Hello,

We write camera-alignment software and need something to show it on: a bench-top precision alignment stage. By that we mean a boxed table that shifts both ways and turns under our camera, with a stand for the camera. We want sixty a year, for sales offices, fairs and our own experiments.

The table should be at least 220 mm square, flat within 0.1 mm unloaded, and at most 160 mm above the bench so that people can load it sitting down. It carries 40 kg. It must reach ±10 mm both ways and ±3° all at once, move at 25 mm/s, and push sideways with 100 N, or 200 N briefly. Before the camera corrects anything, it should repeat within ±5 µm.

The camera is 60 x 58 x 44 mm, 220 g, with four M3 holes on 30 x 24 mm in its back. Its lens is 40 mm across and 80 mm long, and focuses about 90 mm away. The ring light is 150 mm outside, 118 inside and 30 high, 290 g, with four M4 holes on a 134 mm circle. Work ranges from flat glass to parts 150 mm tall. Visitors lean on things: 100 N on the light's rim must not leave it bent.

It travels by car. We need at most 25 kg and 450 x 600 mm of bench, cables apart, and a camera stand that comes off and returns to its place without tools.

Supply is 24 V, 60 W at most. It needs an emergency stop whose release starts nothing. No moving part may trap a finger at the box's edge (ISO 13854, 25 mm).

We aim at 4,000 euros to make one, without camera, lens and light. Our maker is a small shop for machined and sheet-metal parts. It won't pay for moulds or dies, and has hardly any hours for hand finishing.

Regards

## Design

**Three pushes in one plane**

The height limit decides the layout. Two slides with a turntable on top is the obvious answer. Feet, bars, floor, cable space and a base plate bring me to 59 mm above the bench. A 10 mm table plate leaves 91 mm under the 160 limit. If each slide keeps its 42 mm motor within its own height, two take 84 mm and the turntable gets 7. The upper motors would also drag their leads about.

So I put three drives side by side on one base. U and V push along X, on lines 135 mm apart, and W pushes along Y. Together they shift the plate; against each other they turn it. At each drive's corner there is a driven lower slide, a free cross slide on it, and a pivot. The motors stay still, and the work face comes to 137 mm.

The pivots stand 67.5 mm from both centre lines. Full shift with full turn asks 10 + 67.5 x sin 3° + 67.5 x (1 - cos 3°) = 13.6 mm of each drive. I put the limit sensors at ±15 and the buffers at ±16.

Three supported corners would be cheaper, but the line from U to V runs through the plate's centre, so any load in front of it on the left would hang over no support and pull up on W's corner. The fourth corner gets the same slides without a drive. It travels W - U + V, which can exceed any one of them, so it has its own limit sensor, and buffers at ±17.

**What a corner carries**

The plate is 250 mm square. The worst load is 40 kg set on its very corner: 392/4 x (1 + 2 x 125/67.5) = 460 N down on the near pivot, and by the same sum 265 N up on the far one. Each pivot is therefore a crossed-roller bearing, 20 x 36 x 8, clamped on both rings so that it also holds in lift.

For guides I compare caged roller slides with miniature profile rails. Cages can creep over many short strokes; recirculating balls cannot. Size 12 rails with long preloaded blocks take 5.9 kN each. With the cross slide 13.6 mm off its lower rail, 460 N rolls the two lower blocks with 6.3 N m, against 38 N m each.

The feet see the same load. With the table shifted and turned fully out, its corner is 141 mm from one centre line and 128 from the other, so it can stand right over a foot bar. To be safe, I reckon with 141 both ways. The bar is stiff against its rubber feet, which stand 232, 121, 109 and 244 mm from their middle. If it carries the load alone, its end foot takes 40 x (1/4 + 135 x 244/(232² + 121² + 109² + 244²)) = 19.4 kg, and about 3 kg of the machine. Feet of 9 kg would do only for a load in the middle, so I take eight of 25 kg, in harder rubber.

**Steps small enough**

A belt on a 20-tooth, 2 mm pulley moves 40 mm a turn. A sixteenth of a motor step is then 12.5 µm, too coarse for ±5. A ground ball screw of 2 mm lead gives 0.6 µm. At 25 mm/s it turns at 750 rpm, where a size 17 stepper at 1.2 A still gives about 0.15 N m. Less 0.03 N m of drag, at 90 % efficiency, that is 0.12 x 2π x 0.9/0.002 = 340 N. Standing, 0.21 N m gives 510 N.

A 100 N push along Y falls wholly on W, and its offset puts 50 N each on U and V. The 200 N peak doubles these, still within 340. At a stall, the screw's 58 mm offset from the rail loads each block sideways with 510 x 58/46 = 640 N.

Encoders would report lost steps, but the camera measures the result anyway. The cost aim settles it: three origin sensors and step counting.

Each screw runs in a pair of angular contact bearings in the motor bracket. Its far end floats, so heat cannot jam it, and a double-disc coupling takes up what misalignment remains.

**Plates, sheet and bar**

Base and table plate in steel would add about 8.6 kg to an estimated 21 and break the 25 kg limit, so they are 6061. At sixty a year, without dies, the structural pieces are milled or sawn from stock, round ones are turned, and cover, skirt, floor, flags and light bracket are laser-cut and bent. Cover and floor are too large to tumble, and brushing their sharp edges would be handwork, so their flat blanks are rounded by machine before bending. The cover's corners are welded in short runs on the inside, where no seam has to be ground. The plates' blanks lie free on tape for their first face, so that no clamped-out bow springs back. The rails' seats in the base are cut in one set-up. Four pivots under a stiff plate must agree in height. Spigots ground to their own corners would be handwork and wouldn't interchange. So all are turned to one length, 0.3 mm short, and shims in steps of 0.05 mm, chosen by each corner's measured height, fill the rest under the plate.

The cover's opening is 265 mm. The plate, centred and turned by 3°, spans 262.6, so the cover lifts over it. Buttons and sockets sit on upturned panels of the floor, behind windows open at the cover's lower edge, and stay wired when it comes off.

Bare, the plate would pass 12 mm above the opening's edge and could pinch a finger put down beside it, and the gap round it would let in thin fingers and dust. So four bent strips, screwed to its sides, make a skirt 330 mm square, 2.5 mm above the cover. At the buffers the table can turn by 16°, and the opening then reaches 132.5 x (cos 16° + sin 16°) = 164 mm from the plate's centre line; the skirt reaches 165. At full shift and turn it still ends 6 mm inside the cover's outer edge.

**A camera that comes off**

Fixing the stand to the 1.5 mm cover would let every touch shake the picture. I carry it on a bar between the two steel foot bars. A solid 25 mm aluminium column stands in a foot on two dowels, held by two knurled knobs. Rack and pinion lift the carriage 69 mm a turn, and a thumb screw locks it. Travel is 12 mm down and 170 up from home, where the lens is 89 mm above the table.

The hand on the light sets the bracket: S355, 5 mm thick, with two legs 16 mm wide. For a hand at the front middle 4 mm would do: the foot of the upright, 172 mm behind the hand, would see 100 x 172/(2 x 42.7) = 200 MPa. But straight ahead of one leg, that leg takes it all, and 100 x 156/42.7 = 365 MPa is past the steel's 355. In 5 mm it is 100 x 156/66.7 = 234 MPa, and 246 at worst, a little further out. The price is bends of 10 mm radius.

**Leads and stop**

Motor leads run round the base on the floor; sensor leads go through its central opening and underneath. None flexes as the table moves. All end in keyed plugs on one upright board. One contact of the stop button opens the motors' supply, the other drops a relay in it, and only the start button brings it back.

**Building it**

Foot bars, cross bar and floor come first. The stage is built outside the box, corner by corner, with the drives screwed to the base from above. A fixture's four pins hold the pivots at home while shims and plate go on. The stage drops onto four risers, then come plugs, cover, skirt, column and camera. For service the stand comes off first, then eight screws free the skirt and five the cover.

**Where it stands against the email**

The tests and the cost below are still open.

- Table: 250 mm square against 220, at 137 mm against 160, met. Flatness within 0.1 mm: to be tested, with the plate screwed down on its shims.
- 40 kg: met by guides and pivots, also at the plate's corner: 460 N against 5.9 kN a block and 3.1 kN a pivot. Not yet shown for the feet: the most heavily loaded one takes about 23 kg of its 25 on a flat bench, and an uneven bench can add to that. Its load must be measured, or stronger feet chosen.
- ±10 mm with ±3°: met, 13.6 of 15 mm used.
- 25 mm/s, 100 N and 200 N: met by calculation, 340 N at full speed.
- ±5 µm: to be tested. Drag alone leaves a slide about 0.9 µm short, and 100 N more makes it 2 µm.
- Camera, lens and light: met on their own holes and at 89 mm. Work 150 mm tall: met, with 170 mm of lift.
- 100 N on the light: met all round the rim, with 246 MPa at worst against the steel's 355.
- Mass: about 21 kg by estimate, to be weighed. Bench space: 407 x 504 mm of 450 x 600, met.
- Stand off and back without tools: met by two knobs and two dowels; its hold under a leaning hand is open. The same hand on the light pulls each knob with 100 x 278/(2 x 16) = 870 N, so they need about 1 N m; slack knobs let the foot lift. Whether fingers reach that on 22 mm heads is to be tried; if not, the heads must grow.
- 60 W: open. The sum leaves under 1 W to spare: 48 for the motors, 8.4 for the light, about 3 for logic, and the first and last are estimates. I must measure the draw with all three drives pushing at full speed, and lower the motors' current if it is over.
- Stop: to be tested; by the circuit, release alone leaves the motors' relay open.
- Finger gap: met. The cross slides keep 25 mm from the cover's edge even at their own end stops. Deeper inside, parts still close on each other, but the skirt covers the opening in every position, and no finger gets into the 2.5 mm under it.
- 4,000 euros: not costed. Steppers without encoders, one corner design used four times and the absence of dies serve it.
- Little handwork: met. Cover and floor need no grinding or brushing, and the spigots interchange; what remains is to measure four heights and choose the shims.

design.py (build123d, millimetres) builds the pieces and their assembly, and ends with product, the parts list, where each made piece names the folder of its shop programs. Its other words: bodies: what moves as one, the first standing still; joins: how the copies of a body hold; joints: a tree, each at 0 in the pose drawn; after: joints that move first; holds_by: the pair that keeps a setting, or hand, or load; stops: copies that meet at the end of a range; loops: pins that close a linkage; couples: gears, screws, belts and cables; cables: drawn only; order: each copy with the way it comes from, and how far; show: about six seconds of the product at work; comes_out: pulls right out; in_place: wound, tied or threaded where it sits; carries: the load of its use; yearly: how many are made in a year; spec: the ratings, loads, sizes and flows of such a product; drives: what moves each axis; tools: tool points with their payload; unit: two parts of one bought reducer or screw. Part 1 of 3:

FILE: design.py
"""UVW precision alignment stage in its box, on a camera stand."""

import math

from build123d import *


# Screw threads: pitch and clearance hole; cap heads: diameter, height and key
PITCH = {2.5: 0.45, 3: 0.5, 4: 0.7, 5: 0.8, 6: 1}
CLEAR = {2.5: 2.9, 3: 3.4, 4: 4.5, 5: 5.5, 6: 6.6}
CAP_HEAD = {2.5: (4.5, 2.5, 2), 3: (5.5, 3, 2.5), 4: (7, 4, 3), 5: (8.5, 5, 4), 6: (10, 6, 5)}
COUNTERBORE = {3: 6.2, 4: 7.6}
COUNTERSINK = {3: 6.8, 4: 9}  # for ISO 10642 heads
LEAD_IN, MOUTH = 0.5, 0.3  # chamfers of bores and of reamed holes
SHEET_EDGE = 0.25  # cover and floor are too large to tumble: their flat blanks' edges are rounded so much by machine before bending
DOWEL_D, DOWEL_L, DOWEL_HOLE = 4, 12, 6.5  # ISO 2338, half in each piece
PIN_PRESS = 0.02  # the hole that keeps an m6 pin is reamed so much under
DOWEL_TIGHT = DOWEL_D - PIN_PRESS
DOWEL_SLOT_W, DOWEL_SLOT_L = 4.02, 5  # the second dowel of a pair stands in a slot along their line, so that both go in whatever their distance


def grid(x, y):
    """Four places, mirrored about both axes."""
    return [(-x, -y), (x, -y), (x, y), (-x, y)]


def ring(radius, count, start=0):
    return [(radius * math.cos(a), radius * math.sin(a)) for a in (math.radians(start + 360 * k / count) for k in range(count))]


# Stand
FOOT_D, FOOT_TIP_D, FOOT_H = 20, 17, 10
FOOT_SEAT, FOOT_HOLE, FOOT_SINK, FOOT_WASHER = 2.8, 4.3, 9, 10.6
BAR, BAR_X, BAR_FRONT = 20, 141, -238
BAR_REAR, BAR_R, BAR_EDGE = 262, 1, 0.3
BAR_TOP = FOOT_H + BAR
BAR_HOLE_Y, BAR_HOLE_EDGE = -210, 1  # for bolting the stand to a bench
FOOT_YS = (BAR_FRONT + 12, -115, 115, BAR_REAR - 12)  # eight feet of 25 kg: the payload on the plate's corner puts about 23 on an end foot
FOOT_THREAD = 9
CROSS_BAR_Y, CROSS_BAR_W, CROSS_BAR_T = 226, 60, 16
CROSS_BAR_L = 2 * BAR_X - BAR
CROSS_BAR_SCREWS, CROSS_BAR_THREAD = (-18, 14), 12

# Cover
COVER, COVER_H, COVER_Z, OPENING = 380, 95, 20, 265
COVER_T, COVER_R, COVER_SEAM = 1.5, 1.5, 0.4
COVER_INSIDE = COVER / 2 - COVER_T
COVER_FLAT = COVER_INSIDE - COVER_R  # where the bends begin
COVER_RELIEF, COVER_HOLE = 0.8, 3.8
COVER_FIT = 0.3  # a side, over the floor's flanges; the screws draw the walls in
COVER_NOTCH_W, COVER_NOTCH_H = BAR + 2, BAR_TOP + 1 - COVER_Z
COVER_SCREW_Y, COVER_SCREW_Z = 103, 24.5
REAR_WINDOW, SIDE_WINDOW = (54, 118, 56), (-165, -77, 97)  # from, to and top, over the two panels

# Floor, with the socket panel bent up at the rear and the control panel at the left
FLOOR_T, FLOOR_R, FLOOR_L = 2, 2, 368
FLOOR_TOP = BAR_TOP + FLOOR_T
FLOOR_SCREWS, FLOOR_THREAD = grid(BAR_X, 160), 10
PANEL_X0, PANEL_X1, PANEL_TOP = 52, 120, 58  # lower than the W motor, which comes off over it
SOCKET_XS, SOCKET_Z, SOCKET_HOLE = {"host": 64, "supply": 86, "light": 108}, 45, 12.2  # GX12
SIDE_X, SIDE_END, SIDE_TOP = COVER_FIT - COVER_INSIDE, 100, 109  # it ends before the V motor
SIDE_SCREW_YS, BUTTON_Z = (-174, -69, 90), 72
STOP_Y, START_Y, BUTTON_D, BUTTON_HOLE = -140, -91, 16, 16.2  # at the operator's left hand
STOP_DISC_D, STOP_DISC_T = 45, 0.5
CLINCH_HOLE, CLINCH_BODY = {3: 4.2, 4: 5.4}, {3: (6.3, 1.5), 4: (7.9, 2)}
FLOOR_CLIPS = [(115, -170), (-100, -170), (10, 158), (-100, 158)]  # on the leads of U and W, beside the stage base, where a key reaches them
CLIP_T, CLIP_W, CLIP_ARM = 1.2, 10, 8
EARTH_AT = (45, 168)
MOTOR_LEAD, SENSOR_LEAD, PANEL_LEAD, LIGHT_LEAD, CAMERA_LEAD, WIRE = 4, 2.5, 3.5, 3, 5, 2

# Top plate
PLATE, PLATE_T, PLATE_TOP, PLATE_EDGE = 250, 10, 137, 0.5
PLATE_R = 1  # takes the points off the corners
PLATE_TURN = -3
PLATE_SCREW, PLATE_SINK = 67.5, 4.5
WORK_HOLES = [(-90, 0), (90, 0)]
TARGET, TARGET_AT = (50, 75, 2), (-32, -36)

# Skirt: four strips round the plate. At the buffers the table turns by 16 degrees, and they still cover the opening
SKIRT, SKIRT_T, SKIRT_R, SKIRT_CORNER, SKIRT_SEAM = 330, 1.5, 1.5, 5, 0.5
SKIRT_Z = COVER_Z + COVER_H + 2.5  # too low for a finger
SKIRT_H, SKIRT_SCREW_Z = PLATE_TOP - 1 - SKIRT_Z, PLATE_TOP - PLATE_T / 2 - SKIRT_Z
SKIRT_SCREWS, SKIRT_THREAD = (-80, 80), 6

# Stage base
STAGE_H, BASE, BASE_T, BASE_R = 90, 300, 12, 5
APERTURE, APERTURE_R = 50, 8.5
BASE_Z = PLATE_TOP - STAGE_H
BASE_TOP = BASE_Z + BASE_T
BASE_THREAD = 8.5  # M4 screws from above
RISERS, RISER_D, RISER_H = grid(BAR_X, 99), 18, BASE_Z - FLOOR_TOP
RISER_PILOT, RISER_PILOT_H, RISER_PLAY, RISER_SEAT, RISER_THREAD = 10, 3, 0.04, 3.5, 10
RISER_FREE = 11  # the right two risers locate the base; the left two have this room in it, and all four in the floor
PIVOT = PLATE_SCREW  # from both centre lines: each of the plate's screws stands on its pivot's axis

# Miniature profile rails of size 12, with long preloaded blocks: 5.9 kN and 38 N m of roll static
RAIL_W, RAIL_H, RAIL_WAIST, RAIL_PITCH, RAIL_HOLE, RAIL_HEAD, RAIL_SINK, RAIL_THREAD = 12, 8, 10, 25, 3.5, 6, 4.5, 7.5
BLOCK_W, BLOCK_L, BLOCK_STEEL, BLOCK_GAP, BLOCK_TOP = 27, 45.4, 32.4, 3, 13
BLOCK_HOLES, BLOCK_THREAD, BLOCK_GRIP = grid(10, 10), 3.5, 3
SHOULDER, SEAT_ROOM = 1.5, 1  # rails and blocks lie against one wall of a seat so deep, and so much wider than they are
SEAT_END_R = 5.5

# Corner module, with x along the lower slide, the drive toward -y and z from the base's top
LOWER_RAIL_L, LOWER_Z, LOWER_BLOCKS = 135, -SHOULDER, (-23, 23)  # a stall of 510 N loads each block sideways with 640 N
LOWER_SEAT_L = LOWER_RAIL_L + 2 * SEAT_END_R + SEAT_ROOM
SLIDE_Z = LOWER_Z + BLOCK_TOP
SLIDE_SCREWS = [(block + x, y) for block in LOWER_BLOCKS for x, y in BLOCK_HOLES]
WING_L, WING_W, WING_T, RIB, RIB_H, SLIDE_R = 76, 34, 7, 44, 18.5, 6.5
CROSS_RAIL_L, CROSS_RAIL_Y = 88, 3
CROSS_Z = SLIDE_Z + RIB_H - SHOULDER
CROSS_SLIDE_Z = CROSS_Z + BLOCK_TOP
CROSS_S, CROSS_R = 44, 4  # at a stop it is still 25 from the cover's edge, the room that a finger needs (ISO 13854)
# The free slide travels W - U + V, so it has a limit sensor and buffers as the driven ones have. With all four
# between their buffers, a cross slide moves 17 outward and 22.3 inward at most, and doesn't reach its stop pin.
LIMIT, TRAVEL, FREE_TRAVEL, CROSS_OUT, CROSS_IN = 15, 16, 17, 18, 24
PIN_X, PIN_L, PIN_SLOT_W, PIN_SLOT_DEEP = 17, 20, 5, 4
PIN_SLOT_L, PIN_SLOT_Y = CROSS_OUT + CROSS_IN + DOWEL_D, (CROSS_IN - CROSS_OUT) / 2
SETTING_HOLE, SETTING_DEEP = (-17.5, 17.5), 5  # a fixture's pins, through base and slides, hold the pivots at home while the plate goes on
POST_D, POST_L, POST_IN, SLEEVE_D, SLEEVE_H, SLEEVE_PLAY = 8, 30, 10, 16, 20, 0.1  # the free slide's buffers
POSTS = [(s * (RIB / 2 + FREE_TRAVEL + SLEEVE_D / 2), -30) for s in (-1, 1)]
PIVOT_D, PIVOT_OD, PIVOT_B, PIVOT_PITCH, PIVOT_ROLLER = 20, 36, 8, 27.7, 3  # crossed-roller bearing 20 x 36 x 8
PIVOT_Z, PIVOT_NIP = 52, 0.2  # each ring stands proud by more than its width can be under, so that it is clamped
RECESS_D, RECESS_DEEP = 30, 5
CLAMP_T, CLAMP_SCREWS, CLAMP_THREAD = 3, grid(16.5, 16.5), 6
WASHER_D, WASHER_T = 26, 4
HEAD_D, HEAD_T, HEAD_SEAT, HEAD_EDGE, SPIGOT_PLAY, SPIGOT_THREAD = 36, 6.2, 2.5, 0.8, 0.02, 8.5
SHIM_D, SHIM_T = 34, 0.3  # nominal; each is chosen for its corner's measured height
SPIGOT_H = STAGE_H - BASE_T - PLATE_T + HEAD_SEAT - PIVOT_Z - SHIM_T  # from the bearing's seat to the shim in the plate's seat

# Drive, along x in the corner's frame and with the slide at mid-stroke
SCREW_Y, SCREW_Z = -58, 26
BUFFER_D, BUFFER_HOLE, BUFFER_T, BUFFER_SINK = 18, 12, 8, 1
BUFFER_REACH = TRAVEL + BUFFER_T - BUFFER_SINK
CAP_X = BUFFER_REACH - RIB / 2  # the bearing cover's face toward the nut
CAP_S, CAP_T, CAP_R, CAP_HOLE, CAP_SCREWS, CAP_THREAD = 29, 4, 4, 13, ring(15, 4, 45), 8
CAP_PILOT, CAP_PLAY, CAP_RELIEF = 2, 0.05, 1
THRUST_X, THRUST_D, THRUST_OD, THRUST_B = CAP_X + CAP_T + CAP_PILOT, 8, 22, 7  # a matched pair of 708 bearings, back to back
THRUST_NIP = 0.3  # the cover's flange stands off the housing, so that its pilot clamps the pair
HOUSING_X0, HOUSING_X1 = CAP_X + CAP_T + THRUST_NIP, THRUST_X + 2 * THRUST_B + 3.5
HOUSING_W, HOUSING_HOLE, HOUSING_CORNER = 30, 17, 4
MOTOR_X, MOTOR_S, MOTOR_L, MOTOR_HOLES, MOTOR_PILOT = 69, 42.3, 40, grid(15.5, 15.5), 22  # NEMA 17
MOTOR_SHAFT_D, MOTOR_SHAFT_L, MOTOR_FRONT, MOTOR_REAR, MOTOR_CORNER, MOTOR_THREAD, MOTOR_STUB = 5, 24, 8, 9, 4.5, 4.5, 12
MOTOR_LEAD_X, MOTOR_WIRE = MOTOR_L - 0.6 * MOTOR_REAR, 1.2
MOTOR_WALL, MOTOR_WALL_W, MOTOR_BORE = 8, 42, MOTOR_PILOT
MOTOR_WALL_H = SCREW_Z + MOTOR_WALL_W / 2
WEB_X, WEB_W, WEB_T, NECK_R = -10, 20, 7, 6.5
BRACKET_SCREWS = [(x, y) for x in (-5, 29, 56) for y in (-5.5, 5.5)]  # before and behind the bearing housing, and at the motor
BRACKET_DOWELS = [(15, 0), (65, 0)]  # in a hole under the bearings, and in a slot under the motor's wall
SPACER_D, SPACER_BORE, SPACER_L = 12, 8.1, 5
SHOULDER_X, HEEL_X = THRUST_X - SPACER_L, THRUST_X + 2 * THRUST_B
SCREW_D, SCREW_LEAD, SCREW_L = 10, 2, 80
JOURNAL_L, JOURNAL_THREAD, DRIVE_END_D, DRIVE_END_L = 32, 9, 6, 9
LOCK_NUT_AF, LOCK_NUT_H = 12, 6
COUPLING_X, COUPLING_D, COUPLING_L, COUPLING_HUB, COUPLING_SLIT = 34.5, 19, 26, 8.5, 0.8
COUPLING_RING = 5  # floats between the two disc packs, which take up the offset of motor and screw
COUPLING_SCREW_AT = (5.6, 2.5, -3.5)  # the head's seat, from the middle of the hub's end
NUT_D, NUT_L, NUT_FLANGE_D, NUT_FLANGE_T, NUT_FLAT = 18, 23, 35, 5, 22
NUT_HOLES = [p for k, p in enumerate(ring(13.5, 6, 30)) if k % 3 != 1]
NUT_X = -RIB / 2 - NUT_L  # the flange's seat
NUT_BOSS_W, NUT_BOSS_H, NUT_THREAD = 36, 24, 11
NUT_ARM_BEND, NUT_ARM_END, NUT_ARM_SCREWS, NUT_ARM_THREAD = -28, 5, (-34, 0), 8.5
NUT_ARM_Z0, NUT_ARM_Z1 = SLIDE_Z + WING_T + 1, SLIDE_Z + RIB_H  # over the slide's wing, against its rib
NUT_ARM_Z = (NUT_ARM_Z0 + NUT_ARM_Z1) / 2
SUPPORT_X = NUT_X - NUT_FLANGE_T - BUFFER_REACH  # its face toward the nut
SUPPORT_T, SUPPORT_W, SUPPORT_BODY, SUPPORT_SCREWS = 12, 44, 26, (-17.5, 17.5)
END_D, END_OD, END_B, END_L, END_SEAT = 6, 19, 6, 9, 8  # bearing 626

# Sensors. The flag's blade covers the limit sensor within the stroke, and the origin sensor on one side of its middle.
# Homing runs all three drives toward the middle together, which never takes the free slide further out than its limit.
FLAG_T, FLAG_R, FLAG_W, FLAG_X, FLAG_Y, FLAG_Z = 1, 1, 2 * LIMIT, -46, 28, 7
FLAG_SCREWS, FLAG_THREAD, FLAG_SET = [(-18, 33.5), (-18, 41.5)], 6, 1.5
FLAG_END_X, FLAG_FOOT_Y0, FLAG_FOOT_Y1 = -14, FLAG_Y + FLAG_T / 2 + FLAG_R, 45.5
LIMIT_X, ORIGIN_X = FLAG_X, FLAG_X - FLAG_W / 2
SENSOR_L, SENSOR_W, SENSOR_H, SENSOR_EAR, SENSOR_BODY, SENSOR_SLOT, SENSOR_PITCH = 25, 7, 12, 4, 13, 6, 19
LIMIT_SCREWS, ORIGIN_SCREWS = ([(x, FLAG_Y + s * SENSOR_PITCH / 2) for s in (-1, 1)] for x in (LIMIT_X, ORIGIN_X))
SENSOR_THREAD = 7.5

# Control board, upright on the control panel, with x toward the rear and y up
BOARD_L, BOARD_W, BOARD_T, BOARD_R, BOARD_Y, BOARD_Z = 160, 64, 1.6, 3, 16, 72
BOARD_HOLES, BOARD_HOLE, STANDOFF_H = [(x, y) for x in (-75, 0, 75) for y in (-7, 27)], 3.2, 8
# Top-entry JST connectors: poles, pitch, and the header's width, height and depth; then where each stands, all above the stage base
MOTOR_JST, SIGNAL_JST, BUTTON_JST = (4, 2.5, 12.4, 7, 5.75), (5, 2.5, 14.9, 7, 5.75), (6, 2.5, 17.4, 7, 5.75)
POWER_JST, SENSOR_JST = (2, 3.96, 7.9, 9.4, 8.5), (4, 2, 9.9, 6, 4.5)
MOTOR_HEADERS = [(-42, 26), (-14, 26), (14, 26)]
SENSOR_HEADERS = [(-27, -5), (27, -5), (52, -5), (-54, -5)]
BUTTON_HEADER, SIGNAL_HEADER, POWER_HEADER = (-60, 26), (41, 26), (63, 25)
PLUG_OUT, POWER_PIN_HOLE = 3, 1.7

# Column
COLUMN, COLUMN_Y, COLUMN_EDGE = 25, 243, 0.5  # solid, and milled on all four faces
COLUMN_TOP = 475
COLUMN_L = COLUMN_TOP - BAR_TOP
GROOVE_W, GROOVE_DEEP, RACK_SINK = 6.2, 2, 7
COLUMN_SCREW_ZS, COLUMN_THREAD = (42, 76), 12
COLUMN_CAP, COLUMN_CAP_T, COLUMN_CAP_R = 32, 3, 3
SHOE_W, SHOE_T, SHOE_FRONT, SHOE_POST_W, SHOE_H, SHOE_GRIP, SHOE_R = 104, 12, 196, 40, 58, 5.5, 6.5
SHOE_D = COLUMN_Y - COLUMN / 2 + SHOE_GRIP - SHOE_FRONT
SHOE_PLAY, SHOE_DOWELS = 0.2, [(-39, 229), (39, 229)]
SHOE_KNOBS = [(-39, 212), (39, 212)]
FOOT_KNOB_D, FOOT_KNOB_H, FOOT_KNOB_TOP, KNOB_CHAMFER = 22, 12, 113, 1
FOOT_KNOB_SHANK, FOOT_KNOB_M, FOOT_KNOB_STUD, FOOT_KNOB_TIP, FOOT_KNOB_RELIEF = 12, 6, 24, 0.8, (4.5, 3)
FOOT_KNOB_L = FOOT_KNOB_TOP - BAR_TOP - SHOE_T

# Rack and pinion
MODULE, TEETH, BACKLASH = 1, 22, 0.1
RACK_W, RACK_H, RACK_Z, RACK_L = 6, 12, 140, 310
RACK_SCREWS, RACK_THREAD, RACK_GRIP = (20, 110, 200, 290), 6, 11
RACK_BACK = COLUMN_Y - COLUMN / 2 + RACK_SINK
PINION_Y, PINION_Z = RACK_BACK - RACK_H + MODULE - MODULE * TEETH / 2, 260
PINION_B, PINION_HUB_D, PINION_HUB_L = 8, 19, 8
SHAFT_D, SHAFT_PLAY, SHAFT_X0, SHAFT_X1, SHAFT_FLAT = 10, 0.04, -30, 54, 0.8
SHAFT_GROOVE, SHAFT_FLAT_L = (9.6, 1.1), 8  # for a DIN 471 circlip
BUSH_OD, BUSH_L, BUSH_FLANGE_D, BUSH_FLANGE_T = 12, 10, 18, 1
KNOB_D, KNOB_X0, KNOB_X1, KNOB_EDGE = 60, 26.2, 60, 3
KNOB_SCREW_X, KNOB_THREAD = 43, 12

# Carriage
CARRIAGE_W, CARRIAGE_FRONT, CARRIAGE_Z0, CARRIAGE_Z1 = 50, 137, 219, 300
CARRIAGE_PLAY = 0.04  # front and rear; the lock draws the back plate flat against the column
CARRIAGE_REAR = COLUMN_Y + COLUMN / 2 + CARRIAGE_PLAY
CARRIAGE_WAY = COLUMN + 2 * CARRIAGE_PLAY
GIB_T, GIB_W, GIB_L, GIB_GAP, GIB_PLAY = 3, 24, 78, 0.5, 0.02  # takes out the side play, and drags
GIB_SCREWS, GIB_SCREW_L, GIB_DOG, GIB_HOLE = (-20, 20), 12, (3.5, 2.5), 3.6
WAY_RIGHT = COLUMN / 2 + GIB_PLAY
GIB_X = -WAY_RIGHT - GIB_T
WAY_LEFT = GIB_X - GIB_GAP
RACK_WAY_W, RACK_WAY_Y = 10, 224.5
POCKET_H, POCKET_X, POCKET_Y, POCKET_R = 34, 5, 202, 6.5  # round the pinion
EYE_Y0, EYE_Y1, EYE_Z0, EYE_Z1, EYE_R = 145, 193, 238, 284, 8.5
FACE_HOLE, FACE_RING, FACE_SINK = 10, 26, 1
BACK_RISE = 5  # the back plate stands above the carriage
BACK_T, BACK_SCREWS, BACK_THREAD = 6, grid(20, 30), 10
CARRIAGE_MID = (CARRIAGE_Z0 + CARRIAGE_Z1) / 2
LOCK_X, LOCK_Z, LOCK_HEAD, LOCK_K, LOCK_H, LOCK_COLLAR = 9, 270.5, 20, 4, 11.5, 10
LOCK_M, LOCK_L, LOCK_OUT, PAD_D, PAD_L, PAD_BORE, PAD_ROOM = 5, 16, 13, 5, 25, 5.1, 2  # the screw drives a brass pad against the column
PAD_Y = COLUMN_Y - COLUMN / 2 - PAD_L
LIFT_DOWN, LIFT_UP = 12, COLUMN_TOP - CARRIAGE_Z1 - BACK_RISE
LIFT_STOP_Z = CARRIAGE_Z0 - LIFT_DOWN - CAP_HEAD[6][0] / 2
SIDE_CLIP_Y, SIDE_CLIP_ZS, SIDE_CLIP_THREAD = 212, (232, 284), 8  # on the left side

# Arm, camera and light
ARM_FRONT, ARM_REAR, ARM_T = 20, 188, 6
ARM_Z = CARRIAGE_Z1 - ARM_T
ARM_KNOB_Y, ARM_KNOB_D, ARM_KNOB_H, ARM_KNOB_STUD = 168, 26, 14, 14
ARM_PIN_Y, ARM_PIN_D, ARM_OUT, ARM_IN = 144, 6, 8, 12
ARM_SLOT_W, ARM_SLOT = 6.5, (ARM_PIN_Y - ARM_IN, ARM_KNOB_Y + ARM_OUT)
ARM_STEP_Y = ARM_REAR + ARM_IN + 2
TONGUE_W, TONGUE_H, TONGUE_END, TONGUE_PLAY = 20, 2, 185, 0.04  # on the carriage; it keeps the arm straight within 0.05 degrees
ARM_GROOVE_DEEP, ARM_GROOVE_R = 2.5, 5.5
ARM_GROOVE_Y = CARRIAGE_FRONT - ARM_IN - ARM_GROOVE_R - 0.5
LENS_Y = -7
CAMERA_W, CAMERA_D, CAMERA_Z, CAMERA_H, CAMERA_EDGE = 60, 58, 306, 44, 4
CAMERA_HOLES, CAMERA_THREAD = grid(15, 12), 5
C_MOUNT_D, C_MOUNT_L = 25.4, 4
LENS_STEPS = [(37, 10), (38, 22), (36, 2), (39, 20), (37, 2), (40, 16), (41, 8)]  # diameter and length, from the camera down
CAMERA_PLUG, CAMERA_PLUG_Y, CAMERA_BOOT = (23, 12, 36), 12, 14
MOUNT_W, MOUNT_T, MOUNT_H = 48, 6, 64
MOUNT_Y = LENS_Y + CAMERA_D / 2
MOUNT_EYES, MOUNT_EYE_Z, MOUNT_EYE_D = (-15, 0, 15), 57, 5
MOUNT_SCREWS, MOUNT_THREAD = (-8, 8), 7.5
LIGHT_D, LIGHT_BORE, LIGHT_Z, LIGHT_H = 150, 118, 182, 30
LIGHT_HOLES, LIGHT_THREAD, LIGHT_DIFFUSER, LIGHT_RIM = ring(67, 4, 45), 7, 2.5, 4
LIGHT_LEAD_Z, LIGHT_BOOT = 18, 8
FORK_Y, FORK_TOP_W, FORK_W, FORK_LEG, FORK_TIP = 88, 44, 108, 16, -62
FORK_T = 5  # for a hand's 100 N anywhere on the light's rim
FORK_R = 10  # twice the thickness, for this steel; it lifts the upright's lower edge
FORK_TIP_R, FORK_SHOULDER, FORK_RELIEF = 6, 18, 2
FORK_Z = LIGHT_Z + LIGHT_H
FORK_H = ARM_Z - FORK_Z
FORK_LIP, FORK_SCREWS = 32, [(-10, 110), (10, 110)]
TIE_AT, TIE_D, TIE_W = (0, 40, 421), 10, 12  # on the camera's cable
USB_AT = (175, 345)

UP = (Align.CENTER, Align.CENTER, Align.MIN)
DOWN = (Align.CENTER, Align.CENTER, Align.MAX)
X, Y, Z = Vector(1, 0, 0), Vector(0, 1, 0), Vector(0, 0, 1)


def facing(point, way, across=None):
    """A place whose z points along way."""
    return Location(Plane(point, x_dir=across, z_dir=way))


def on(points, z, way=Z):
    return [facing((x, y, z), way, X) for x, y in points]


def hole(d, depth, mouth=0):
    """A hole below each active place, with a lead-in at its mouth."""
    Cylinder(d / 2, depth, align=DOWN, mode=Mode.SUBTRACT)
    if mouth:
        Cone(d / 2, d / 2 + mouth, mouth, align=DOWN, mode=Mode.SUBTRACT)


def drilled_depth(d, depth):
    return depth + 2 * PITCH[d]


def tapped(d, depth):
    """A blind thread, with its core hole going deeper."""
    hole(d, depth)
    hole(d - PITCH[d], drilled_depth(d, depth))


def dowel_hole(d=DOWEL_D, depth=DOWEL_HOLE):
    """A blind reamed hole, with its pilot hole going deeper."""
    hole(d, depth, MOUTH)
    hole(round(d - 0.2, 1), depth + 1)


def dowel_slot(piece, x, y):
    """A blind slot along x in the underside, with a lead-in at its mouth and its pilot hole going deeper."""
    with BuildSketch(mode=Mode.PRIVATE) as slot:
        with Locations((x, y)):
            SlotOverall(DOWEL_SLOT_L, DOWEL_SLOT_W)
    extrude(slot.sketch, DOWEL_HOLE, mode=Mode.SUBTRACT)
    chamfer(piece.edges(Select.LAST).group_by(Axis.Z)[0], MOUTH)
    with Locations(facing((x, y, 0), -Z)):
        hole(round(DOWEL_D - 0.2, 1), DOWEL_HOLE + 1)


def counterbored(d, sink, depth, mouth=0):
    hole(COUNTERBORE[d], sink, mouth)
    hole(CLEAR[d], depth)


def countersunk(d, depth):
    hole(CLEAR[d], depth, (COUNTERSINK[d] - CLEAR[d]) / 2)


def corner_place(k):
    """Corners 0 to 3 are U, W, V and the free one, a quarter turn apart."""
    return Rot(0, 0, 90 * k) * Pos(PIVOT, -PIVOT, BASE_TOP)


def in_corners(points, count=4):
    return [tuple((corner_place(k) * Pos(x, y)).position)[:2] for k in range(count) for x, y in points]


def rail_holes(length):
    """Along a rail, from its middle."""
    count = int((length - 2 * 5) // RAIL_PITCH) + 1
    return [(k - (count - 1) / 2) * RAIL_PITCH for k in range(count)]


LOWER_RAIL_SCREWS = [(x, 0) for x in rail_holes(LOWER_RAIL_L)]
CROSS_RAIL_SCREWS = [(0, CROSS_RAIL_Y + y) for y in rail_holes(CROSS_RAIL_L)]
SUPPORT_HOLES = [(SUPPORT_X - SUPPORT_T / 2, y) for y in SUPPORT_SCREWS]
BASE_RAIL_SCREWS, BASE_SETTING_HOLES = in_corners(LOWER_RAIL_SCREWS), in_corners([SETTING_HOLE])
BASE_SCREWS = in_corners([(x, y + SCREW_Y) for x, y in BRACKET_SCREWS + SUPPORT_HOLES], 3)
BASE_DOWELS = in_corners([(x, y + SCREW_Y) for x, y in BRACKET_DOWELS], 3)
BASE_POSTS = in_corners(POSTS)[-len(POSTS):]
BASE_SENSOR_HOLES = in_corners(LIMIT_SCREWS) + in_corners(ORIGIN_SCREWS, 3)
RISER_SEATS = {RISER_PILOT: [p for p in RISERS if p[0] > 0], RISER_FREE: [p for p in RISERS if p[0] < 0]}
CLIP_SCREWS = [(x, y + MOTOR_LEAD / 2 + CLIP_ARM) for x, y in FLOOR_CLIPS]
FLOOR_NUTS = CLIP_SCREWS + [EARTH_AT]
STANDOFFS = [(BOARD_Y + x, BOARD_Z + y) for x, y in BOARD_HOLES]
RACK_GAPS = [z for z in (PINION_Z - RACK_Z + k * math.pi * MODULE for k in range(-100, 100)) if 2 < z < RACK_L - 2]


# ---------------------------------------------------------------- the stage


def make_top_plate():
    with BuildPart() as plate:
        with BuildSketch():
            RectangleRounded(PLATE, PLATE, PLATE_R)
        extrude(amount=PLATE_T)
        chamfer(plate.faces().filter_by(Axis.Z).edges(), PLATE_EDGE)
        with Locations(*on(grid(PLATE_SCREW, PLATE_SCREW), PLATE_T)):
            counterbored(4, PLATE_SINK, PLATE_T, MOUTH)
        with Locations(*on(WORK_HOLES, PLATE_T)):
            hole(4, PLATE_T)
        with Locations(*on(grid(PIVOT, PIVOT), 0, -Z)):  # seats of the spigots' heads
            hole(HEAD_D, HEAD_SEAT, LEAD_IN)
        with Locations(*[Rot(0, 0, 90 * k) * facing((PLATE / 2, y, PLATE_T / 2), X) for k in range(4) for y in SKIRT_SCREWS]):
            tapped(3, SKIRT_THREAD)
    return plate.part


def outline_sketch(corners):
    """A polygon through corners (x, y, radius)."""
    with BuildSketch(mode=Mode.PRIVATE) as sketch:
        Polygon(*[c[:2] for c in corners], align=None)
        for x, y, radius in corners:
            if radius:
                fillet(sketch.vertices().sort_by_distance((x, y, 0))[0], radius)
    return sketch.sketch


def make_stage_base():
    with BuildPart() as base:
        with BuildSketch():
            RectangleRounded(BASE, BASE, BASE_R)
            RectangleRounded(APERTURE, APERTURE, APERTURE_R, mode=Mode.SUBTRACT)
        extrude(amount=BASE_T)
        with BuildSketch(Plane.XY.offset(BASE_T)):  # seats of the lower rails
            with PolarLocations(0, 4), Locations((PIVOT, SEAT_ROOM / 2 - PIVOT)):
                RectangleRounded(LOWER_SEAT_L, RAIL_W + SEAT_ROOM, SEAT_END_R)
        extrude(amount=-SHOULDER, mode=Mode.SUBTRACT)
        with Locations(*on(BASE_RAIL_SCREWS, BASE_T - SHOULDER)):
            tapped(3, RAIL_THREAD)
        with Locations(*on(BASE_SCREWS, BASE_T)):
            tapped(4, BASE_THREAD)
        with Locations(*on(BASE_SENSOR_HOLES, BASE_T)):
            tapped(3, SENSOR_THREAD)
        with Locations(*on(BASE_DOWELS, BASE_T)):
            dowel_hole(DOWEL_TIGHT)
        with Locations(*on(BASE_POSTS, BASE_T)):
            hole(POST_D - PIN_PRESS, BASE_T, MOUTH)
        with Locations(*on(BASE_SETTING_HOLES, 0, -Z)):
            hole(DOWEL_D, BASE_T, MOUTH)
        for d, places in RISER_SEATS.items():
            with Locations(*on(places, 0, -Z)):
                hole(d, RISER_SEAT, LEAD_IN)
                hole(CLEAR[5], BASE_T)
    return base.part


def lower_slide_outline():
    """A rib along y for the cross rail, and two wings over the lower blocks."""
    out, inner = CROSS_RAIL_Y - CROSS_RAIL_L / 2, CROSS_RAIL_Y + CROSS_RAIL_L / 2
    right = [(RIB / 2, out, 0), (RIB / 2, -WING_W / 2, SLIDE_R), (WING_L / 2, -WING_W / 2, 2), (WING_L / 2, WING_W / 2, 2), (RIB / 2, WING_W / 2, SLIDE_R), (RIB / 2, inner, 0)]
    return right + [(-x, y, r) for x, y, r in reversed(right)]


def make_lower_slide():
    """z = 0 is the top of the lower blocks."""
    outline = outline_sketch(lower_slide_outline())
    with BuildPart() as slide:
        with BuildSketch(Plane.XY.offset(-SHOULDER)):
            add(outline)
        extrude(amount=SHOULDER + WING_T)
        with Locations((0, CROSS_RAIL_Y, 0)):
            Box(RIB, CROSS_RAIL_L, RIB_H, align=UP)
        with Locations((0, SEAT_ROOM / 2, 0)):
            Box(WING_L, BLOCK_W + SEAT_ROOM, SHOULDER, align=DOWN, mode=Mode.SUBTRACT)
        with Locations((SEAT_ROOM / 2, CROSS_RAIL_Y, RIB_H)):
            Box(RAIL_W + SEAT_ROOM, CROSS_RAIL_L, SHOULDER, align=DOWN, mode=Mode.SUBTRACT)
        with BuildSketch(Plane.XY.offset(RIB_H)):
            with Locations((PIN_X, PIN_SLOT_Y)):
                SlotOverall(PIN_SLOT_L, PIN_SLOT_W, rotation=90)
        extrude(amount=-PIN_SLOT_DEEP, mode=Mode.SUBTRACT)
        with Locations(*on(SLIDE_SCREWS, RIB_H)):
            counterbored(3, RIB_H - BLOCK_GRIP, RIB_H)
        with Locations(*on(CROSS_RAIL_SCREWS, RIB_H - SHOULDER)):
            tapped(3, RAIL_THREAD)
        with Locations(*on(FLAG_SCREWS, RIB_H)):
            tapped(3, FLAG_THREAD)
        with Locations(*on([SETTING_HOLE], -SHOULDER, -Z)):
            hole(DOWEL_D, SHOULDER + RIB_H, MOUTH)
        with Locations(*[facing((-RIB / 2, y, NUT_ARM_Z - SLIDE_Z), -X) for y in NUT_ARM_SCREWS]):
            tapped(4, NUT_ARM_THREAD)
    return slide.part


def make_cross_slide():
    """z = 0 is the top of the cross block."""
    seat = PIVOT_Z - CROSS_SLIDE_Z
    top = seat + PIVOT_B - PIVOT_NIP
    with BuildPart() as slide:
        with BuildSketch(Plane.XY.offset(-SHOULDER)):
            RectangleRounded(CROSS_S, CROSS_S, CROSS_R)
        extrude(amount=SHOULDER + top)
        with Locations((-SEAT_ROOM / 2, 0, 0)):
            Box(BLOCK_W + SEAT_ROOM, CROSS_S, SHOULDER, align=DOWN, mode=Mode.SUBTRACT)
        with Locations((0, 0, top)):
            hole(PIVOT_OD, top - seat, LEAD_IN)  # H7
            hole(RECESS_D, top - seat + RECESS_DEEP)
        with Locations(*on(BLOCK_HOLES, seat)):
            counterbored(3, seat - BLOCK_GRIP, seat)
        with Locations(*on(CLAMP_SCREWS, top)):
            tapped(3, CLAMP_THREAD)
        with Locations(*on([(PIN_X, 0)], -SHOULDER, -Z)):
            dowel_hole(DOWEL_TIGHT)
        with Locations(*on([SETTING_HOLE], -SHOULDER, -Z)):
            dowel_hole(DOWEL_D, SETTING_DEEP)
    return slide.part


def make_clamp_ring():
    with BuildPart() as clamp:
        with BuildSketch():
            RectangleRounded(CROSS_S, CROSS_S, CROSS_R)
            Circle(RECESS_D / 2, mode=Mode.SUBTRACT)
        extrude(amount=CLAMP_T)
        with Locations(*on(CLAMP_SCREWS, CLAMP_T)):
            countersunk(3, CLAMP_T)
    return clamp.part


def make_retaining_washer():
    """Its screw's countersunk head centres it."""
    with BuildPart() as washer:
        Cylinder(WASHER_D / 2, WASHER_T, align=DOWN)
        with Locations(facing((0, 0, -WASHER_T), -Z)):
            countersunk(4, WASHER_T)
    return washer.part


def make_pivot_spigot():
    """z = 0 is the bearing's seat; the journal ends just short of it, so that the washer clamps the ring."""
    with BuildPart() as spigot:
        with Locations((0, 0, PIVOT_NIP)):
            Cylinder((PIVOT_D - SPIGOT_PLAY) / 2, PIVOT_B, align=UP)
        with Locations((0, 0, PIVOT_B)):
            Cylinder(WASHER_D / 2, SPIGOT_H - PIVOT_B, align=UP)
        with Locations((0, 0, SPIGOT_H)):
            Cylinder(HEAD_D / 2 - SPIGOT_PLAY, HEAD_T, align=DOWN)
        chamfer(spigot.edges().filter_by(GeomType.CIRCLE).sort_by(Axis.Z)[0], LEAD_IN)
        chamfer(spigot.edges().filter_by(GeomType.CIRCLE).sort_by(Axis.Z)[-1], HEAD_EDGE)
        with Locations((0, 0, SPIGOT_H), facing((0, 0, PIVOT_NIP), -Z)):
            tapped(4, SPIGOT_THREAD)
    return spigot.part


def housing_outline():
    """The bearing housing across the screw; its corners are cut away for the key of the motor's screws."""
    w, n, c = HOUSING_W / 2, WEB_W / 2, HOUSING_CORNER
    right = [(n, 0, 0), (n, SCREW_Z - 2 * w + c + n, NECK_R), (w, SCREW_Z - w + c, 0), (w, SCREW_Z + w - c, 0), (w - c, SCREW_Z + w, 0)]
    return right + [(-y, z, r) for y, z, r in reversed(right)]


def web_outline():
    """The bracket's sole."""
    wall = MOTOR_X - MOTOR_WALL
    rear = [(MOTOR_X, MOTOR_WALL_W / 2, 0), (wall, MOTOR_WALL_W / 2, 0), (wall, WEB_W / 2, NECK_R), (WEB_X, WEB_W / 2, 0)]
    return rear + [(x, -y, r) for x, y, r in reversed(rear)]


def make_motor_bracket():
    web, housing = outline_sketch(web_outline()), outline_sketch(housing_outline())
    with BuildPart() as bracket:
        extrude(web, WEB_T)
        with BuildSketch(Plane.YZ.offset(HOUSING_X0)):
            add(housing)
        extrude(amount=HOUSING_X1 - HOUSING_X0)
        with Locations((MOTOR_X, 0, 0)):
            Box(MOTOR_WALL, MOTOR_WALL_W, MOTOR_WALL_H, align=(Align.MAX, Align.CENTER, Align.MIN))
        with Locations(facing((MOTOR_X, 0, SCREW_Z), X)):
            hole(MOTOR_BORE, MOTOR_WALL, LEAD_IN)  # H7
        with Locations(facing((HOUSING_X0, 0, SCREW_Z), -X)):
            hole(THRUST_OD, HEEL_X - HOUSING_X0, LEAD_IN)  # H7
            hole(HOUSING_HOLE, HOUSING_X1 - HOUSING_X0)
        with Locations(*[facing((MOTOR_X, y, SCREW_Z + z), X) for y, z in MOTOR_HOLES]):
            hole(CLEAR[3], MOTOR_WALL)
        with Locations(*[facing((HOUSING_X0, y, SCREW_Z + z), -X) for y, z in CAP_SCREWS]):
            tapped(3, CAP_THREAD)
        with Locations(*on(BRACKET_SCREWS, WEB_T)):
            hole(CLEAR[4], WEB_T)
        with Locations(*on(BRACKET_DOWELS[:1], 0, -Z)):
            dowel_hole()
        dowel_slot(bracket, *BRACKET_DOWELS[1])
    return bracket.part


def make_bearing_cover():
    """z = 0 is the face toward the nut; the pilot bears on the outer ring only."""
    with BuildPart() as cover:
        with BuildSketch():
            RectangleRounded(CAP_S, CAP_S, CAP_R)
        extrude(amount=CAP_T)
        Cylinder((THRUST_OD - CAP_PLAY) / 2, CAP_T + CAP_PILOT, align=UP)
        chamfer(cover.edges().group_by(Axis.Z)[-1], MOUTH)
        with Locations((0, 0, CAP_T + CAP_PILOT)):
            hole(HOUSING_HOLE, CAP_RELIEF)
            hole(CAP_HOLE, CAP_T + CAP_PILOT)
        with Locations(facing((0, 0, 0), -Z)):
            hole(BUFFER_D, BUFFER_SINK)
        with Locations(*on(CAP_SCREWS, CAP_T)):
            hole(CLEAR[3], CAP_T)
    return cover.part


def make_bearing_spacer():
    with BuildPart() as spacer:
        Cylinder(SPACER_D / 2, SPACER_L, align=UP)
        with Locations((0, 0, SPACER_L)):
            hole(SPACER_BORE, SPACER_L)
    return spacer.part


def nut_bracket_outline():
    """Across the screw, about its axis."""
    w, h, end = NUT_BOSS_W / 2, NUT_BOSS_H / 2, NUT_ARM_END - SCREW_Y
    low, high, bend = NUT_ARM_Z0 - SCREW_Z, NUT_ARM_Z1 - SCREW_Z, NUT_ARM_BEND - SCREW_Y
    return [(-w, -h, 2), (w, -h, 2), (bend, low, NECK_R), (end, low, 0), (end, high, 0), (bend, high, NECK_R), (w, h, 2), (-w, h, 2)]


def make_nut_bracket():
    """z runs along the screw, from the nut's flange to the slide; y is up."""
    outline = outline_sketch(nut_bracket_outline())
    with BuildPart() as bracket:
        extrude(outline, NUT_L)
        with Locations(facing((0, 0, 0), -Z)):
            hole(NUT_D, NUT_L, LEAD_IN)  # H7 for the ball nut
        with Locations(*on(NUT_HOLES, 0, -Z)):
            tapped(4, NUT_THREAD)
        with Locations(*on([(y - SCREW_Y, NUT_ARM_Z - SCREW_Z) for y in NUT_ARM_SCREWS], NUT_L)):
            hole(CLEAR[4], NUT_L)
    return bracket.part


def make_end_support():
    """z runs along the screw, toward the nut; y is up."""
    standing = (Align.CENTER, Align.MIN)
    with BuildPart() as support:
        with BuildSketch():
            with Locations((0, -SCREW_Z)):
                Rectangle(SUPPORT_W, WEB_T, align=standing)
                Rectangle(SUPPORT_BODY, SCREW_Z + SUPPORT_BODY / 2, align=standing)
        extrude(amount=-SUPPORT_T)
        hole(BUFFER_D, BUFFER_SINK)
        hole(CAP_HOLE, SUPPORT_T)
        with Locations(facing((0, 0, -SUPPORT_T), -Z)):
            hole(END_OD, END_SEAT, LEAD_IN)  # H7; the bearing floats in it
        with Locations(*[facing((x, WEB_T - SCREW_Z, -SUPPORT_T / 2), Y) for x in SUPPORT_SCREWS]):
            hole(CLEAR[4], WEB_T)
    return support.part


def make_buffer():
    with BuildPart() as buffer:
        Cylinder(BUFFER_D / 2, BUFFER_T, align=UP)
        Cylinder(BUFFER_HOLE / 2, BUFFER_T, align=UP, mode=Mode.SUBTRACT)
    return buffer.part


def make_buffer_sleeve():
    with BuildPart() as sleeve:
        Cylinder(SLEEVE_D / 2, SLEEVE_H, align=UP)
        Cylinder((POST_D + SLEEVE_PLAY) / 2, SLEEVE_H, align=UP, mode=Mode.SUBTRACT)
    return sleeve.part


def bend_sketch(t, r):
    """A quarter ring about the origin, in the first quadrant."""
    with BuildSketch(mode=Mode.PRIVATE) as sketch:
        Circle(r + t)
        Circle(r, mode=Mode.SUBTRACT)
        Rectangle(r + t, r + t, align=Align.MIN, mode=Mode.INTERSECT)
    return sketch.sketch


def make_flag():
    """z = 0 is the top of the lower slide's rib."""
    left, bend = FLAG_X - FLAG_W / 2, bend_sketch(FLAG_T, FLAG_R)
    with BuildPart() as flag:
        with BuildSketch():
            with Locations((left, FLAG_FOOT_Y0)):
                Rectangle(FLAG_END_X - left, FLAG_FOOT_Y1 - FLAG_FOOT_Y0, align=Align.MIN)
            with Locations(*FLAG_SCREWS):
                SlotCenterToCenter(FLAG_SET, CLEAR[3], mode=Mode.SUBTRACT)
        extrude(amount=FLAG_T)
        with BuildSketch(Plane.YZ.offset(left)):
            with Locations((FLAG_FOOT_Y0, -FLAG_R)):
                add(bend, rotation=90)
            with Locations((FLAG_Y, -FLAG_R)):
                Rectangle(FLAG_T, SLIDE_Z + RIB_H - FLAG_R - FLAG_Z, align=(Align.CENTER, Align.MAX))
        extrude(amount=FLAG_W)
    return flag.part


def make_skirt():
    """The strip at the plate's +x side, which goes on past the next corner; z = 0 is its underside."""
    near, flat, out = PLATE / 2, PLATE / 2 + SKIRT_T + SKIRT_R, SKIRT / 2
    bend = bend_sketch(SKIRT_T, SKIRT_R)
    outline = outline_sketch([(flat, SKIRT_SEAM - flat, 0), (out, SKIRT_SEAM - flat, 0), (out, out, SKIRT_CORNER), (flat, out, 0)])
    with BuildPart() as skirt:
        extrude(outline, SKIRT_T)
        with BuildSketch(Plane.XZ):
            with Locations((flat, SKIRT_T + SKIRT_R)):
                add(bend, rotation=180)
            with Locations((near, SKIRT_T + SKIRT_R)):
                Rectangle(SKIRT_T, SKIRT_H - SKIRT_T - SKIRT_R, align=Align.MIN)
        extrude(amount=near - SKIRT_SEAM, both=True)
        with Locations(*[facing((near + SKIRT_T, y, SKIRT_SCREW_Z), X) for y in SKIRT_SCREWS]):
            hole(CLEAR[3], SKIRT_T)
    return skirt.part


# ---------------------------------------------------------------- box and stand


def break_edges(sheet, t, shut_in=lambda edge: False):
    """Both sides of a bent sheet's cut edges, but for the short ones in its reliefs and those that no hand reaches."""
    flats = sheet.faces().filter_by(GeomType.PLANE)
    cut = flats.filter_by(lambda face: 2 * face.area < t * sum(edge.length for edge in face.edges()))
    sides = (flats - cut).edges()
    chamfer([edge for edge in cut.edges() if edge in sides and edge.length > 3 * t and not shut_in(edge)], SHEET_EDGE)


def make_cover():
    """z = 0 is the lower edge."""
    # The corner seams are welded in short runs on the inside, and not ground; they are drawn without their beads
    bend, wall = bend_sketch(COVER_T, COVER_R), COVER_H - COVER_T - COVER_R
    with BuildPart() as cover:
        with BuildSketch(Plane.XY.offset(COVER_H)):
            Rectangle(2 * COVER_FLAT, 2 * COVER_FLAT)
            Rectangle(OPENING, OPENING, mode=Mode.SUBTRACT)
        extrude(amount=-COVER_T)
        for turn, width in ((0, COVER), (90, 2 * (COVER_INSIDE - COVER_SEAM)), (180, COVER), (270, 2 * (COVER_INSIDE - COVER_SEAM))):
            side = Plane.YZ.rotated((0, 0, turn))
            with BuildSketch(side):
                with Locations((COVER_FLAT, wall)):
                    add(bend)
                with Locations((COVER_INSIDE, 0)):
                    Rectangle(COVER_T, wall, align=Align.MIN)
            extrude(amount=COVER_FLAT, both=True)
            with BuildSketch(side):
                with Locations((COVER_INSIDE, 0)):
                    Rectangle(COVER_T, wall - COVER_RELIEF, align=Align.MIN)
            extrude(amount=width / 2, both=True)
        with Locations(*grid(BAR_X, COVER_INSIDE)):
            Box(COVER_NOTCH_W, 4 * COVER_T, COVER_NOTCH_H, align=UP, mode=Mode.SUBTRACT)
        for turn, (start, end, top) in ((0, REAR_WINDOW), (90, SIDE_WINDOW)):
            with Locations(Rot(0, 0, turn) * Pos(start, COVER_INSIDE)):
                Box(end - start, 4 * COVER_T, top - COVER_Z, align=(Align.MIN, Align.CENTER, Align.MIN), mode=Mode.SUBTRACT)
        break_edges(cover, COVER_T)
        with Locations(*cover_screw_places(COVER / 2, COVER_Z)):
            hole(COVER_HOLE, COVER_T)
    return cover.part


def cover_screw_places(reach, zero=0):
    """Two low on the right, in the floor's flange, and three on the left, in the control panel."""
    return [facing((reach, s * COVER_SCREW_Y, COVER_SCREW_Z - zero), X) for s in (-1, 1)] + [facing((-reach, y, BUTTON_Z - zero), -X) for y in SIDE_SCREW_YS]


def make_floor():
    """z = 0 is the underside."""
    bend, flat = bend_sketch(FLOOR_T, FLOOR_R), -SIDE_X - FLOOR_T - FLOOR_R
    on_side = lambda places: [facing((SIDE_X, y, z - BAR_TOP), -X) for y, z in places]
    with BuildPart() as floor:
        Box(2 * flat, FLOOR_L, FLOOR_T, align=UP)
        with BuildSketch(Plane.XZ):
            with Locations((flat, -FLOOR_R)):
                add(bend)
            with Locations((-SIDE_X, -FLOOR_R)):
                Rectangle(FLOOR_T, BAR_TOP - FLOOR_R - COVER_Z, align=Align.MAX)
        extrude(amount=FLOOR_L / 2, both=True)
        for turn, reach, start, end, top in ((0, COVER_INSIDE, PANEL_X0, PANEL_X1, PANEL_TOP), (90, -SIDE_X, -FLOOR_L / 2, SIDE_END, SIDE_TOP)):
            with BuildSketch(Plane.YZ.rotated((0, 0, turn)).offset(start)):
                Rectangle(reach - FLOOR_T - FLOOR_R, FLOOR_T, align=Align.MIN)
                with Locations((reach - FLOOR_T - FLOOR_R, FLOOR_T + FLOOR_R)):
                    add(bend, rotation=-90)
                with Locations((reach - FLOOR_T, FLOOR_T + FLOOR_R)):
                    Rectangle(FLOOR_T, top - FLOOR_TOP - FLOOR_R, align=Align.MIN)
            extrude(amount=end - start)
        break_edges(floor, FLOOR_T, shut_in=lambda edge: math.isclose(edge.center().Y, SIDE_END))
        for places, d in ((on(FLOOR_SCREWS, FLOOR_T), CLEAR[5]), (on(RISERS, FLOOR_T), RISER_FREE), (on(FLOOR_NUTS, FLOOR_T), CLINCH_HOLE[4]),
                          (cover_screw_places(-SIDE_X, BAR_TOP) + on_side(STANDOFFS), CLINCH_HOLE[3]), (on_side([(STOP_Y, BUTTON_Z), (START_Y, BUTTON_Z)]), BUTTON_HOLE),
                          ([facing((x, COVER_INSIDE, SOCKET_Z - BAR_TOP), Y) for x in SOCKET_XS.values()], SOCKET_HOLE)):
            with Locations(*places):
                hole(d, FLOOR_T)
    return floor.part


def make_riser():
    """It stands on the floor, at z = 0; its pilots enter the foot bar and the stage base."""
    with BuildPart() as riser:
        Cylinder(RISER_D / 2, RISER_H, align=UP)
        with Locations((0, 0, -FLOOR_T - RISER_PILOT_H)):
            Cylinder((RISER_PILOT - RISER_PLAY) / 2, FLOOR_T + RISER_H + 2 * RISER_PILOT_H, align=UP)
        ends = riser.edges().filter_by(GeomType.CIRCLE).sort_by(Axis.Z)
        chamfer([ends[0], ends[-1]], LEAD_IN)
        with Locations((0, 0, RISER_H + RISER_PILOT_H)):
            hole(CLEAR[5], FLOOR_T + RISER_H + 2 * RISER_PILOT_H)
    return riser.part


def make_foot_bar():
    with BuildPart() as bar:
        with BuildSketch():
            with Locations((0, BAR_FRONT)):
                RectangleRounded(BAR, BAR_REAR - BAR_FRONT, BAR_R, align=(Align.CENTER, Align.MIN))
        extrude(amount=BAR)
        chamfer(bar.faces().filter_by(Axis.Z).edges(), BAR_EDGE)
        with Locations((0, BAR_HOLE_Y, BAR)):
            hole(CLEAR[6], BAR, BAR_HOLE_EDGE)
        with Locations(*[(0, y, BAR) for x, y in FLOOR_SCREWS if x > 0]):
            tapped(5, FLOOR_THREAD)
        with Locations(*[(0, y, BAR) for x, y in RISERS if x > 0]):
            hole(RISER_PILOT, RISER_SEAT, LEAD_IN)  # H7
            tapped(5, RISER_SEAT + RISER_THREAD)
        with Locations(*on([(0, y) for y in FOOT_YS], 0, -Z)):
            tapped(4, FOOT_THREAD)
        with Locations(*[facing((BAR / 2, CROSS_BAR_Y + y, BAR - CROSS_BAR_T / 2), X) for y in CROSS_BAR_SCREWS]):
            hole(CLEAR[6], BAR)
    return bar.part


def make_cross_bar():
    with BuildPart() as bar:
        Box(CROSS_BAR_L, CROSS_BAR_W, CROSS_BAR_T, align=DOWN)
        with Locations(*[facing((s * CROSS_BAR_L / 2, y, -CROSS_BAR_T / 2), (s, 0, 0)) for s in (-1, 1) for y in CROSS_BAR_SCREWS]):
            tapped(6, CROSS_BAR_THREAD)
        with Locations(*[(x, y - CROSS_BAR_Y) for x, y in SHOE_KNOBS]):
            hole(6, CROSS_BAR_T)
        with Locations(*[(x, y - CROSS_BAR_Y) for x, y in SHOE_DOWELS]):
            dowel_hole(DOWEL_TIGHT)
    return bar.part


def column_foot_outline():
    w, p = SHOE_W / 2, SHOE_POST_W / 2
    right = [(w, 0, 0), (w, SHOE_T, 0), (p, SHOE_T, SHOE_R), (p, SHOE_H, 3)]
    return right + [(-x, z, r) for x, z, r in reversed(right)]

def make_column_foot():
    """The origin is the middle of the lower front edge."""
    outline, dowels = outline_sketch(column_foot_outline()), [(x, y - SHOE_FRONT) for x, y in SHOE_DOWELS]
    with BuildPart() as foot:
        with BuildSketch(Plane.XZ):
            add(outline)
        extrude(amount=-SHOE_D)
        with Locations((0, SHOE_D, 0)):
            Box(COLUMN + SHOE_PLAY, 2 * SHOE_GRIP, SHOE_H, align=UP, mode=Mode.SUBTRACT)
        with Locations(*[facing((0, SHOE_D - SHOE_GRIP, z - BAR_TOP), Y) for z in COLUMN_SCREW_ZS]):
            tapped(5, COLUMN_THREAD)
        with Locations(*[(x, y - SHOE_FRONT, SHOE_T) for x, y in SHOE_KNOBS]):
            hole(CLEAR[6], SHOE_T)
        with Locations(*on(dowels[:1], 0, -Z)):
            dowel_hole()
        dowel_slot(foot, *dowels[1])
    return foot.part


def make_foot_knob():
    """Its long shank brings the knurled head nearly as high as the box."""
    with BuildPart() as knob:
        with Locations((0, 0, FOOT_KNOB_L)):
            Cylinder(FOOT_KNOB_D / 2, FOOT_KNOB_H, align=DOWN)
        chamfer(knob.edges().filter_by(GeomType.CIRCLE), KNOB_CHAMFER)
        Cylinder(FOOT_KNOB_SHANK / 2, FOOT_KNOB_L - 1, align=UP)
        Cylinder(FOOT_KNOB_M / 2, FOOT_KNOB_STUD, align=DOWN)
        chamfer(knob.edges().filter_by(GeomType.CIRCLE).sort_by(Axis.Z)[0], FOOT_KNOB_TIP)
        with BuildSketch():
            Circle(FOOT_KNOB_M / 2)
            Circle(FOOT_KNOB_RELIEF[0] / 2, mode=Mode.SUBTRACT)
        extrude(amount=-FOOT_KNOB_RELIEF[1], mode=Mode.SUBTRACT)
    return knob.part


def make_column():
    rear = lambda heights: [facing((0, COLUMN / 2, z - BAR_TOP), Y) for z in heights]
    with BuildPart() as column:
        Box(COLUMN, COLUMN, COLUMN_L, align=UP)
        chamfer(column.faces().filter_by(Axis.X).edges(), COLUMN_EDGE)
        with BuildSketch():
            with Locations((0, -COLUMN / 2)):
                Rectangle(GROOVE_W, 2 * RACK_SINK)
            with GridLocations(COLUMN, 0, 2, 1):
                Rectangle(2 * GROOVE_DEEP, GROOVE_W)
        extrude(amount=COLUMN_L, mode=Mode.SUBTRACT)
        mouths = column.edges(Select.LAST).filter_by(Axis.Z).group_by(lambda edge: round(math.hypot(edge.center().X, edge.center().Y), 1))[-1]
        chamfer(mouths, COLUMN_EDGE)
        with Locations((0, 0, COLUMN_L), *rear([LIFT_STOP_Z])):
            tapped(6, COLUMN_THREAD)
        with Locations(*rear(COLUMN_SCREW_ZS)):
            hole(CLEAR[5], COLUMN)
        with Locations(*rear([RACK_Z + z for z in RACK_SCREWS])):
            counterbored(3, COLUMN - RACK_SINK - RACK_GRIP, COLUMN)
    return column.part


def make_column_cap():
    with BuildPart() as cap:
        with BuildSketch():
            RectangleRounded(COLUMN_CAP, COLUMN_CAP, COLUMN_CAP_R)
            Circle(CLEAR[6] / 2, mode=Mode.SUBTRACT)
        extrude(amount=COLUMN_CAP_T)
    return cap.part


def make_rack():
    """Along z, its back on y = 0, its teeth toward -y."""
    slope, half = math.tan(math.radians(20)), math.pi * MODULE / 4 + BACKLASH / 2
    tip, root = half + MODULE * slope, half - 1.25 * MODULE * slope
    with BuildPart() as rack:
        Box(RACK_W, RACK_H, RACK_L, align=(Align.CENTER, Align.MAX, Align.MIN))
        with BuildSketch(Plane.YZ):
            with Locations(*[(-RACK_H, z) for z in RACK_GAPS]):
                Polygon((0, -tip), (2.25 * MODULE, -root), (2.25 * MODULE, root), (0, tip), align=None)
        extrude(amount=RACK_W / 2, both=True, mode=Mode.SUBTRACT)
        with Locations(*[facing((0, 0, z), Y) for z in RACK_SCREWS]):
            tapped(3, RACK_THREAD)
    return rack.part


def make_pinion():
    """Involute teeth of 20 degrees, one of them on +x; the hub lies below z = 0."""
    pitch, angle = MODULE * TEETH / 2, math.radians(20)
    base, tip, root = pitch * math.cos(angle), pitch + MODULE, pitch - 1.25 * MODULE
    involute = lambda a: math.tan(a) - a
    half = lambda r: (math.pi * MODULE / 2 - BACKLASH) / (2 * pitch) + involute(angle) - involute(math.acos(min(base / r, 1)))
    flank = lambda r, s: (r * math.cos(half(r)), s * r * math.sin(half(r)))
    radii = [base + (tip - base) * k / 4 for k in range(5)]
    with BuildSketch() as tooth:
        with BuildLine():
            for s in (-1, 1):
                Spline(*[flank(r, s) for r in radii])
            ThreePointArc(flank(tip, -1), (tip, 0), flank(tip, 1))
            Polyline(flank(base, 1), flank(root - 0.5, 1), flank(root - 0.5, -1), flank(base, -1))
        make_face()
    with BuildPart() as pinion:
        with BuildSketch():
            Circle(root)
            with PolarLocations(0, TEETH):
                add(tooth.sketch)
        extrude(amount=PINION_B)
        Cylinder(PINION_HUB_D / 2, PINION_HUB_L, align=DOWN)
        with Locations((0, 0, PINION_B)):
            hole(SHAFT_D, PINION_B + PINION_HUB_L, MOUTH)
        with Locations(facing((PINION_HUB_D / 2, 0, -PINION_HUB_L / 2), X)):
            hole(4, PINION_HUB_D / 2)
    return pinion.part


SHAFT_FLATS = (-(PINION_B + PINION_HUB_L) / 2, KNOB_SCREW_X)
SHAFT_GROOVE_X = -CARRIAGE_W / 2 - BUSH_FLANGE_T


def make_pinion_shaft():
    """Along z, with z = 0 at the carriage's middle and the flats on +x."""
    r = (SHAFT_D - SHAFT_PLAY) / 2
    with BuildPart() as shaft:
        with Locations((0, 0, SHAFT_X0)):
            Cylinder(r, SHAFT_X1 - SHAFT_X0, align=UP)
        chamfer(shaft.edges().filter_by(GeomType.CIRCLE), LEAD_IN)
        with BuildSketch(Plane.XY.offset(SHAFT_GROOVE_X)):
            Circle(SHAFT_D)
            Circle(SHAFT_GROOVE[0] / 2, mode=Mode.SUBTRACT)
        extrude(amount=-SHAFT_GROOVE[1], mode=Mode.SUBTRACT)
        with Locations(*[(SHAFT_D / 2, 0, z) for z in SHAFT_FLATS]):
            Box(2 * SHAFT_FLAT, SHAFT_D, SHAFT_FLAT_L, mode=Mode.SUBTRACT)
    return shaft.part


def make_height_knob():
    with BuildPart() as knob:
        Cylinder(KNOB_D / 2, KNOB_X1 - KNOB_X0, align=UP)
        rims = knob.edges().filter_by(GeomType.CIRCLE).sort_by(Axis.Z)
        fillet(rims[-1], KNOB_EDGE)
        chamfer(knob.edges().filter_by(GeomType.CIRCLE).sort_by(Axis.Z)[0], KNOB_CHAMFER)
        with Locations(facing((0, 0, 0), -Z)):
            hole(SHAFT_D, KNOB_X1 - KNOB_X0, LEAD_IN)
        with Locations(facing((KNOB_D / 2, 0, KNOB_SCREW_X - KNOB_X0), X)):  # for the set screw
            hole(CLEAR[5], (KNOB_D - SHAFT_D) / 2 - KNOB_THREAD)
            hole(5, KNOB_D / 2)
    return knob.part
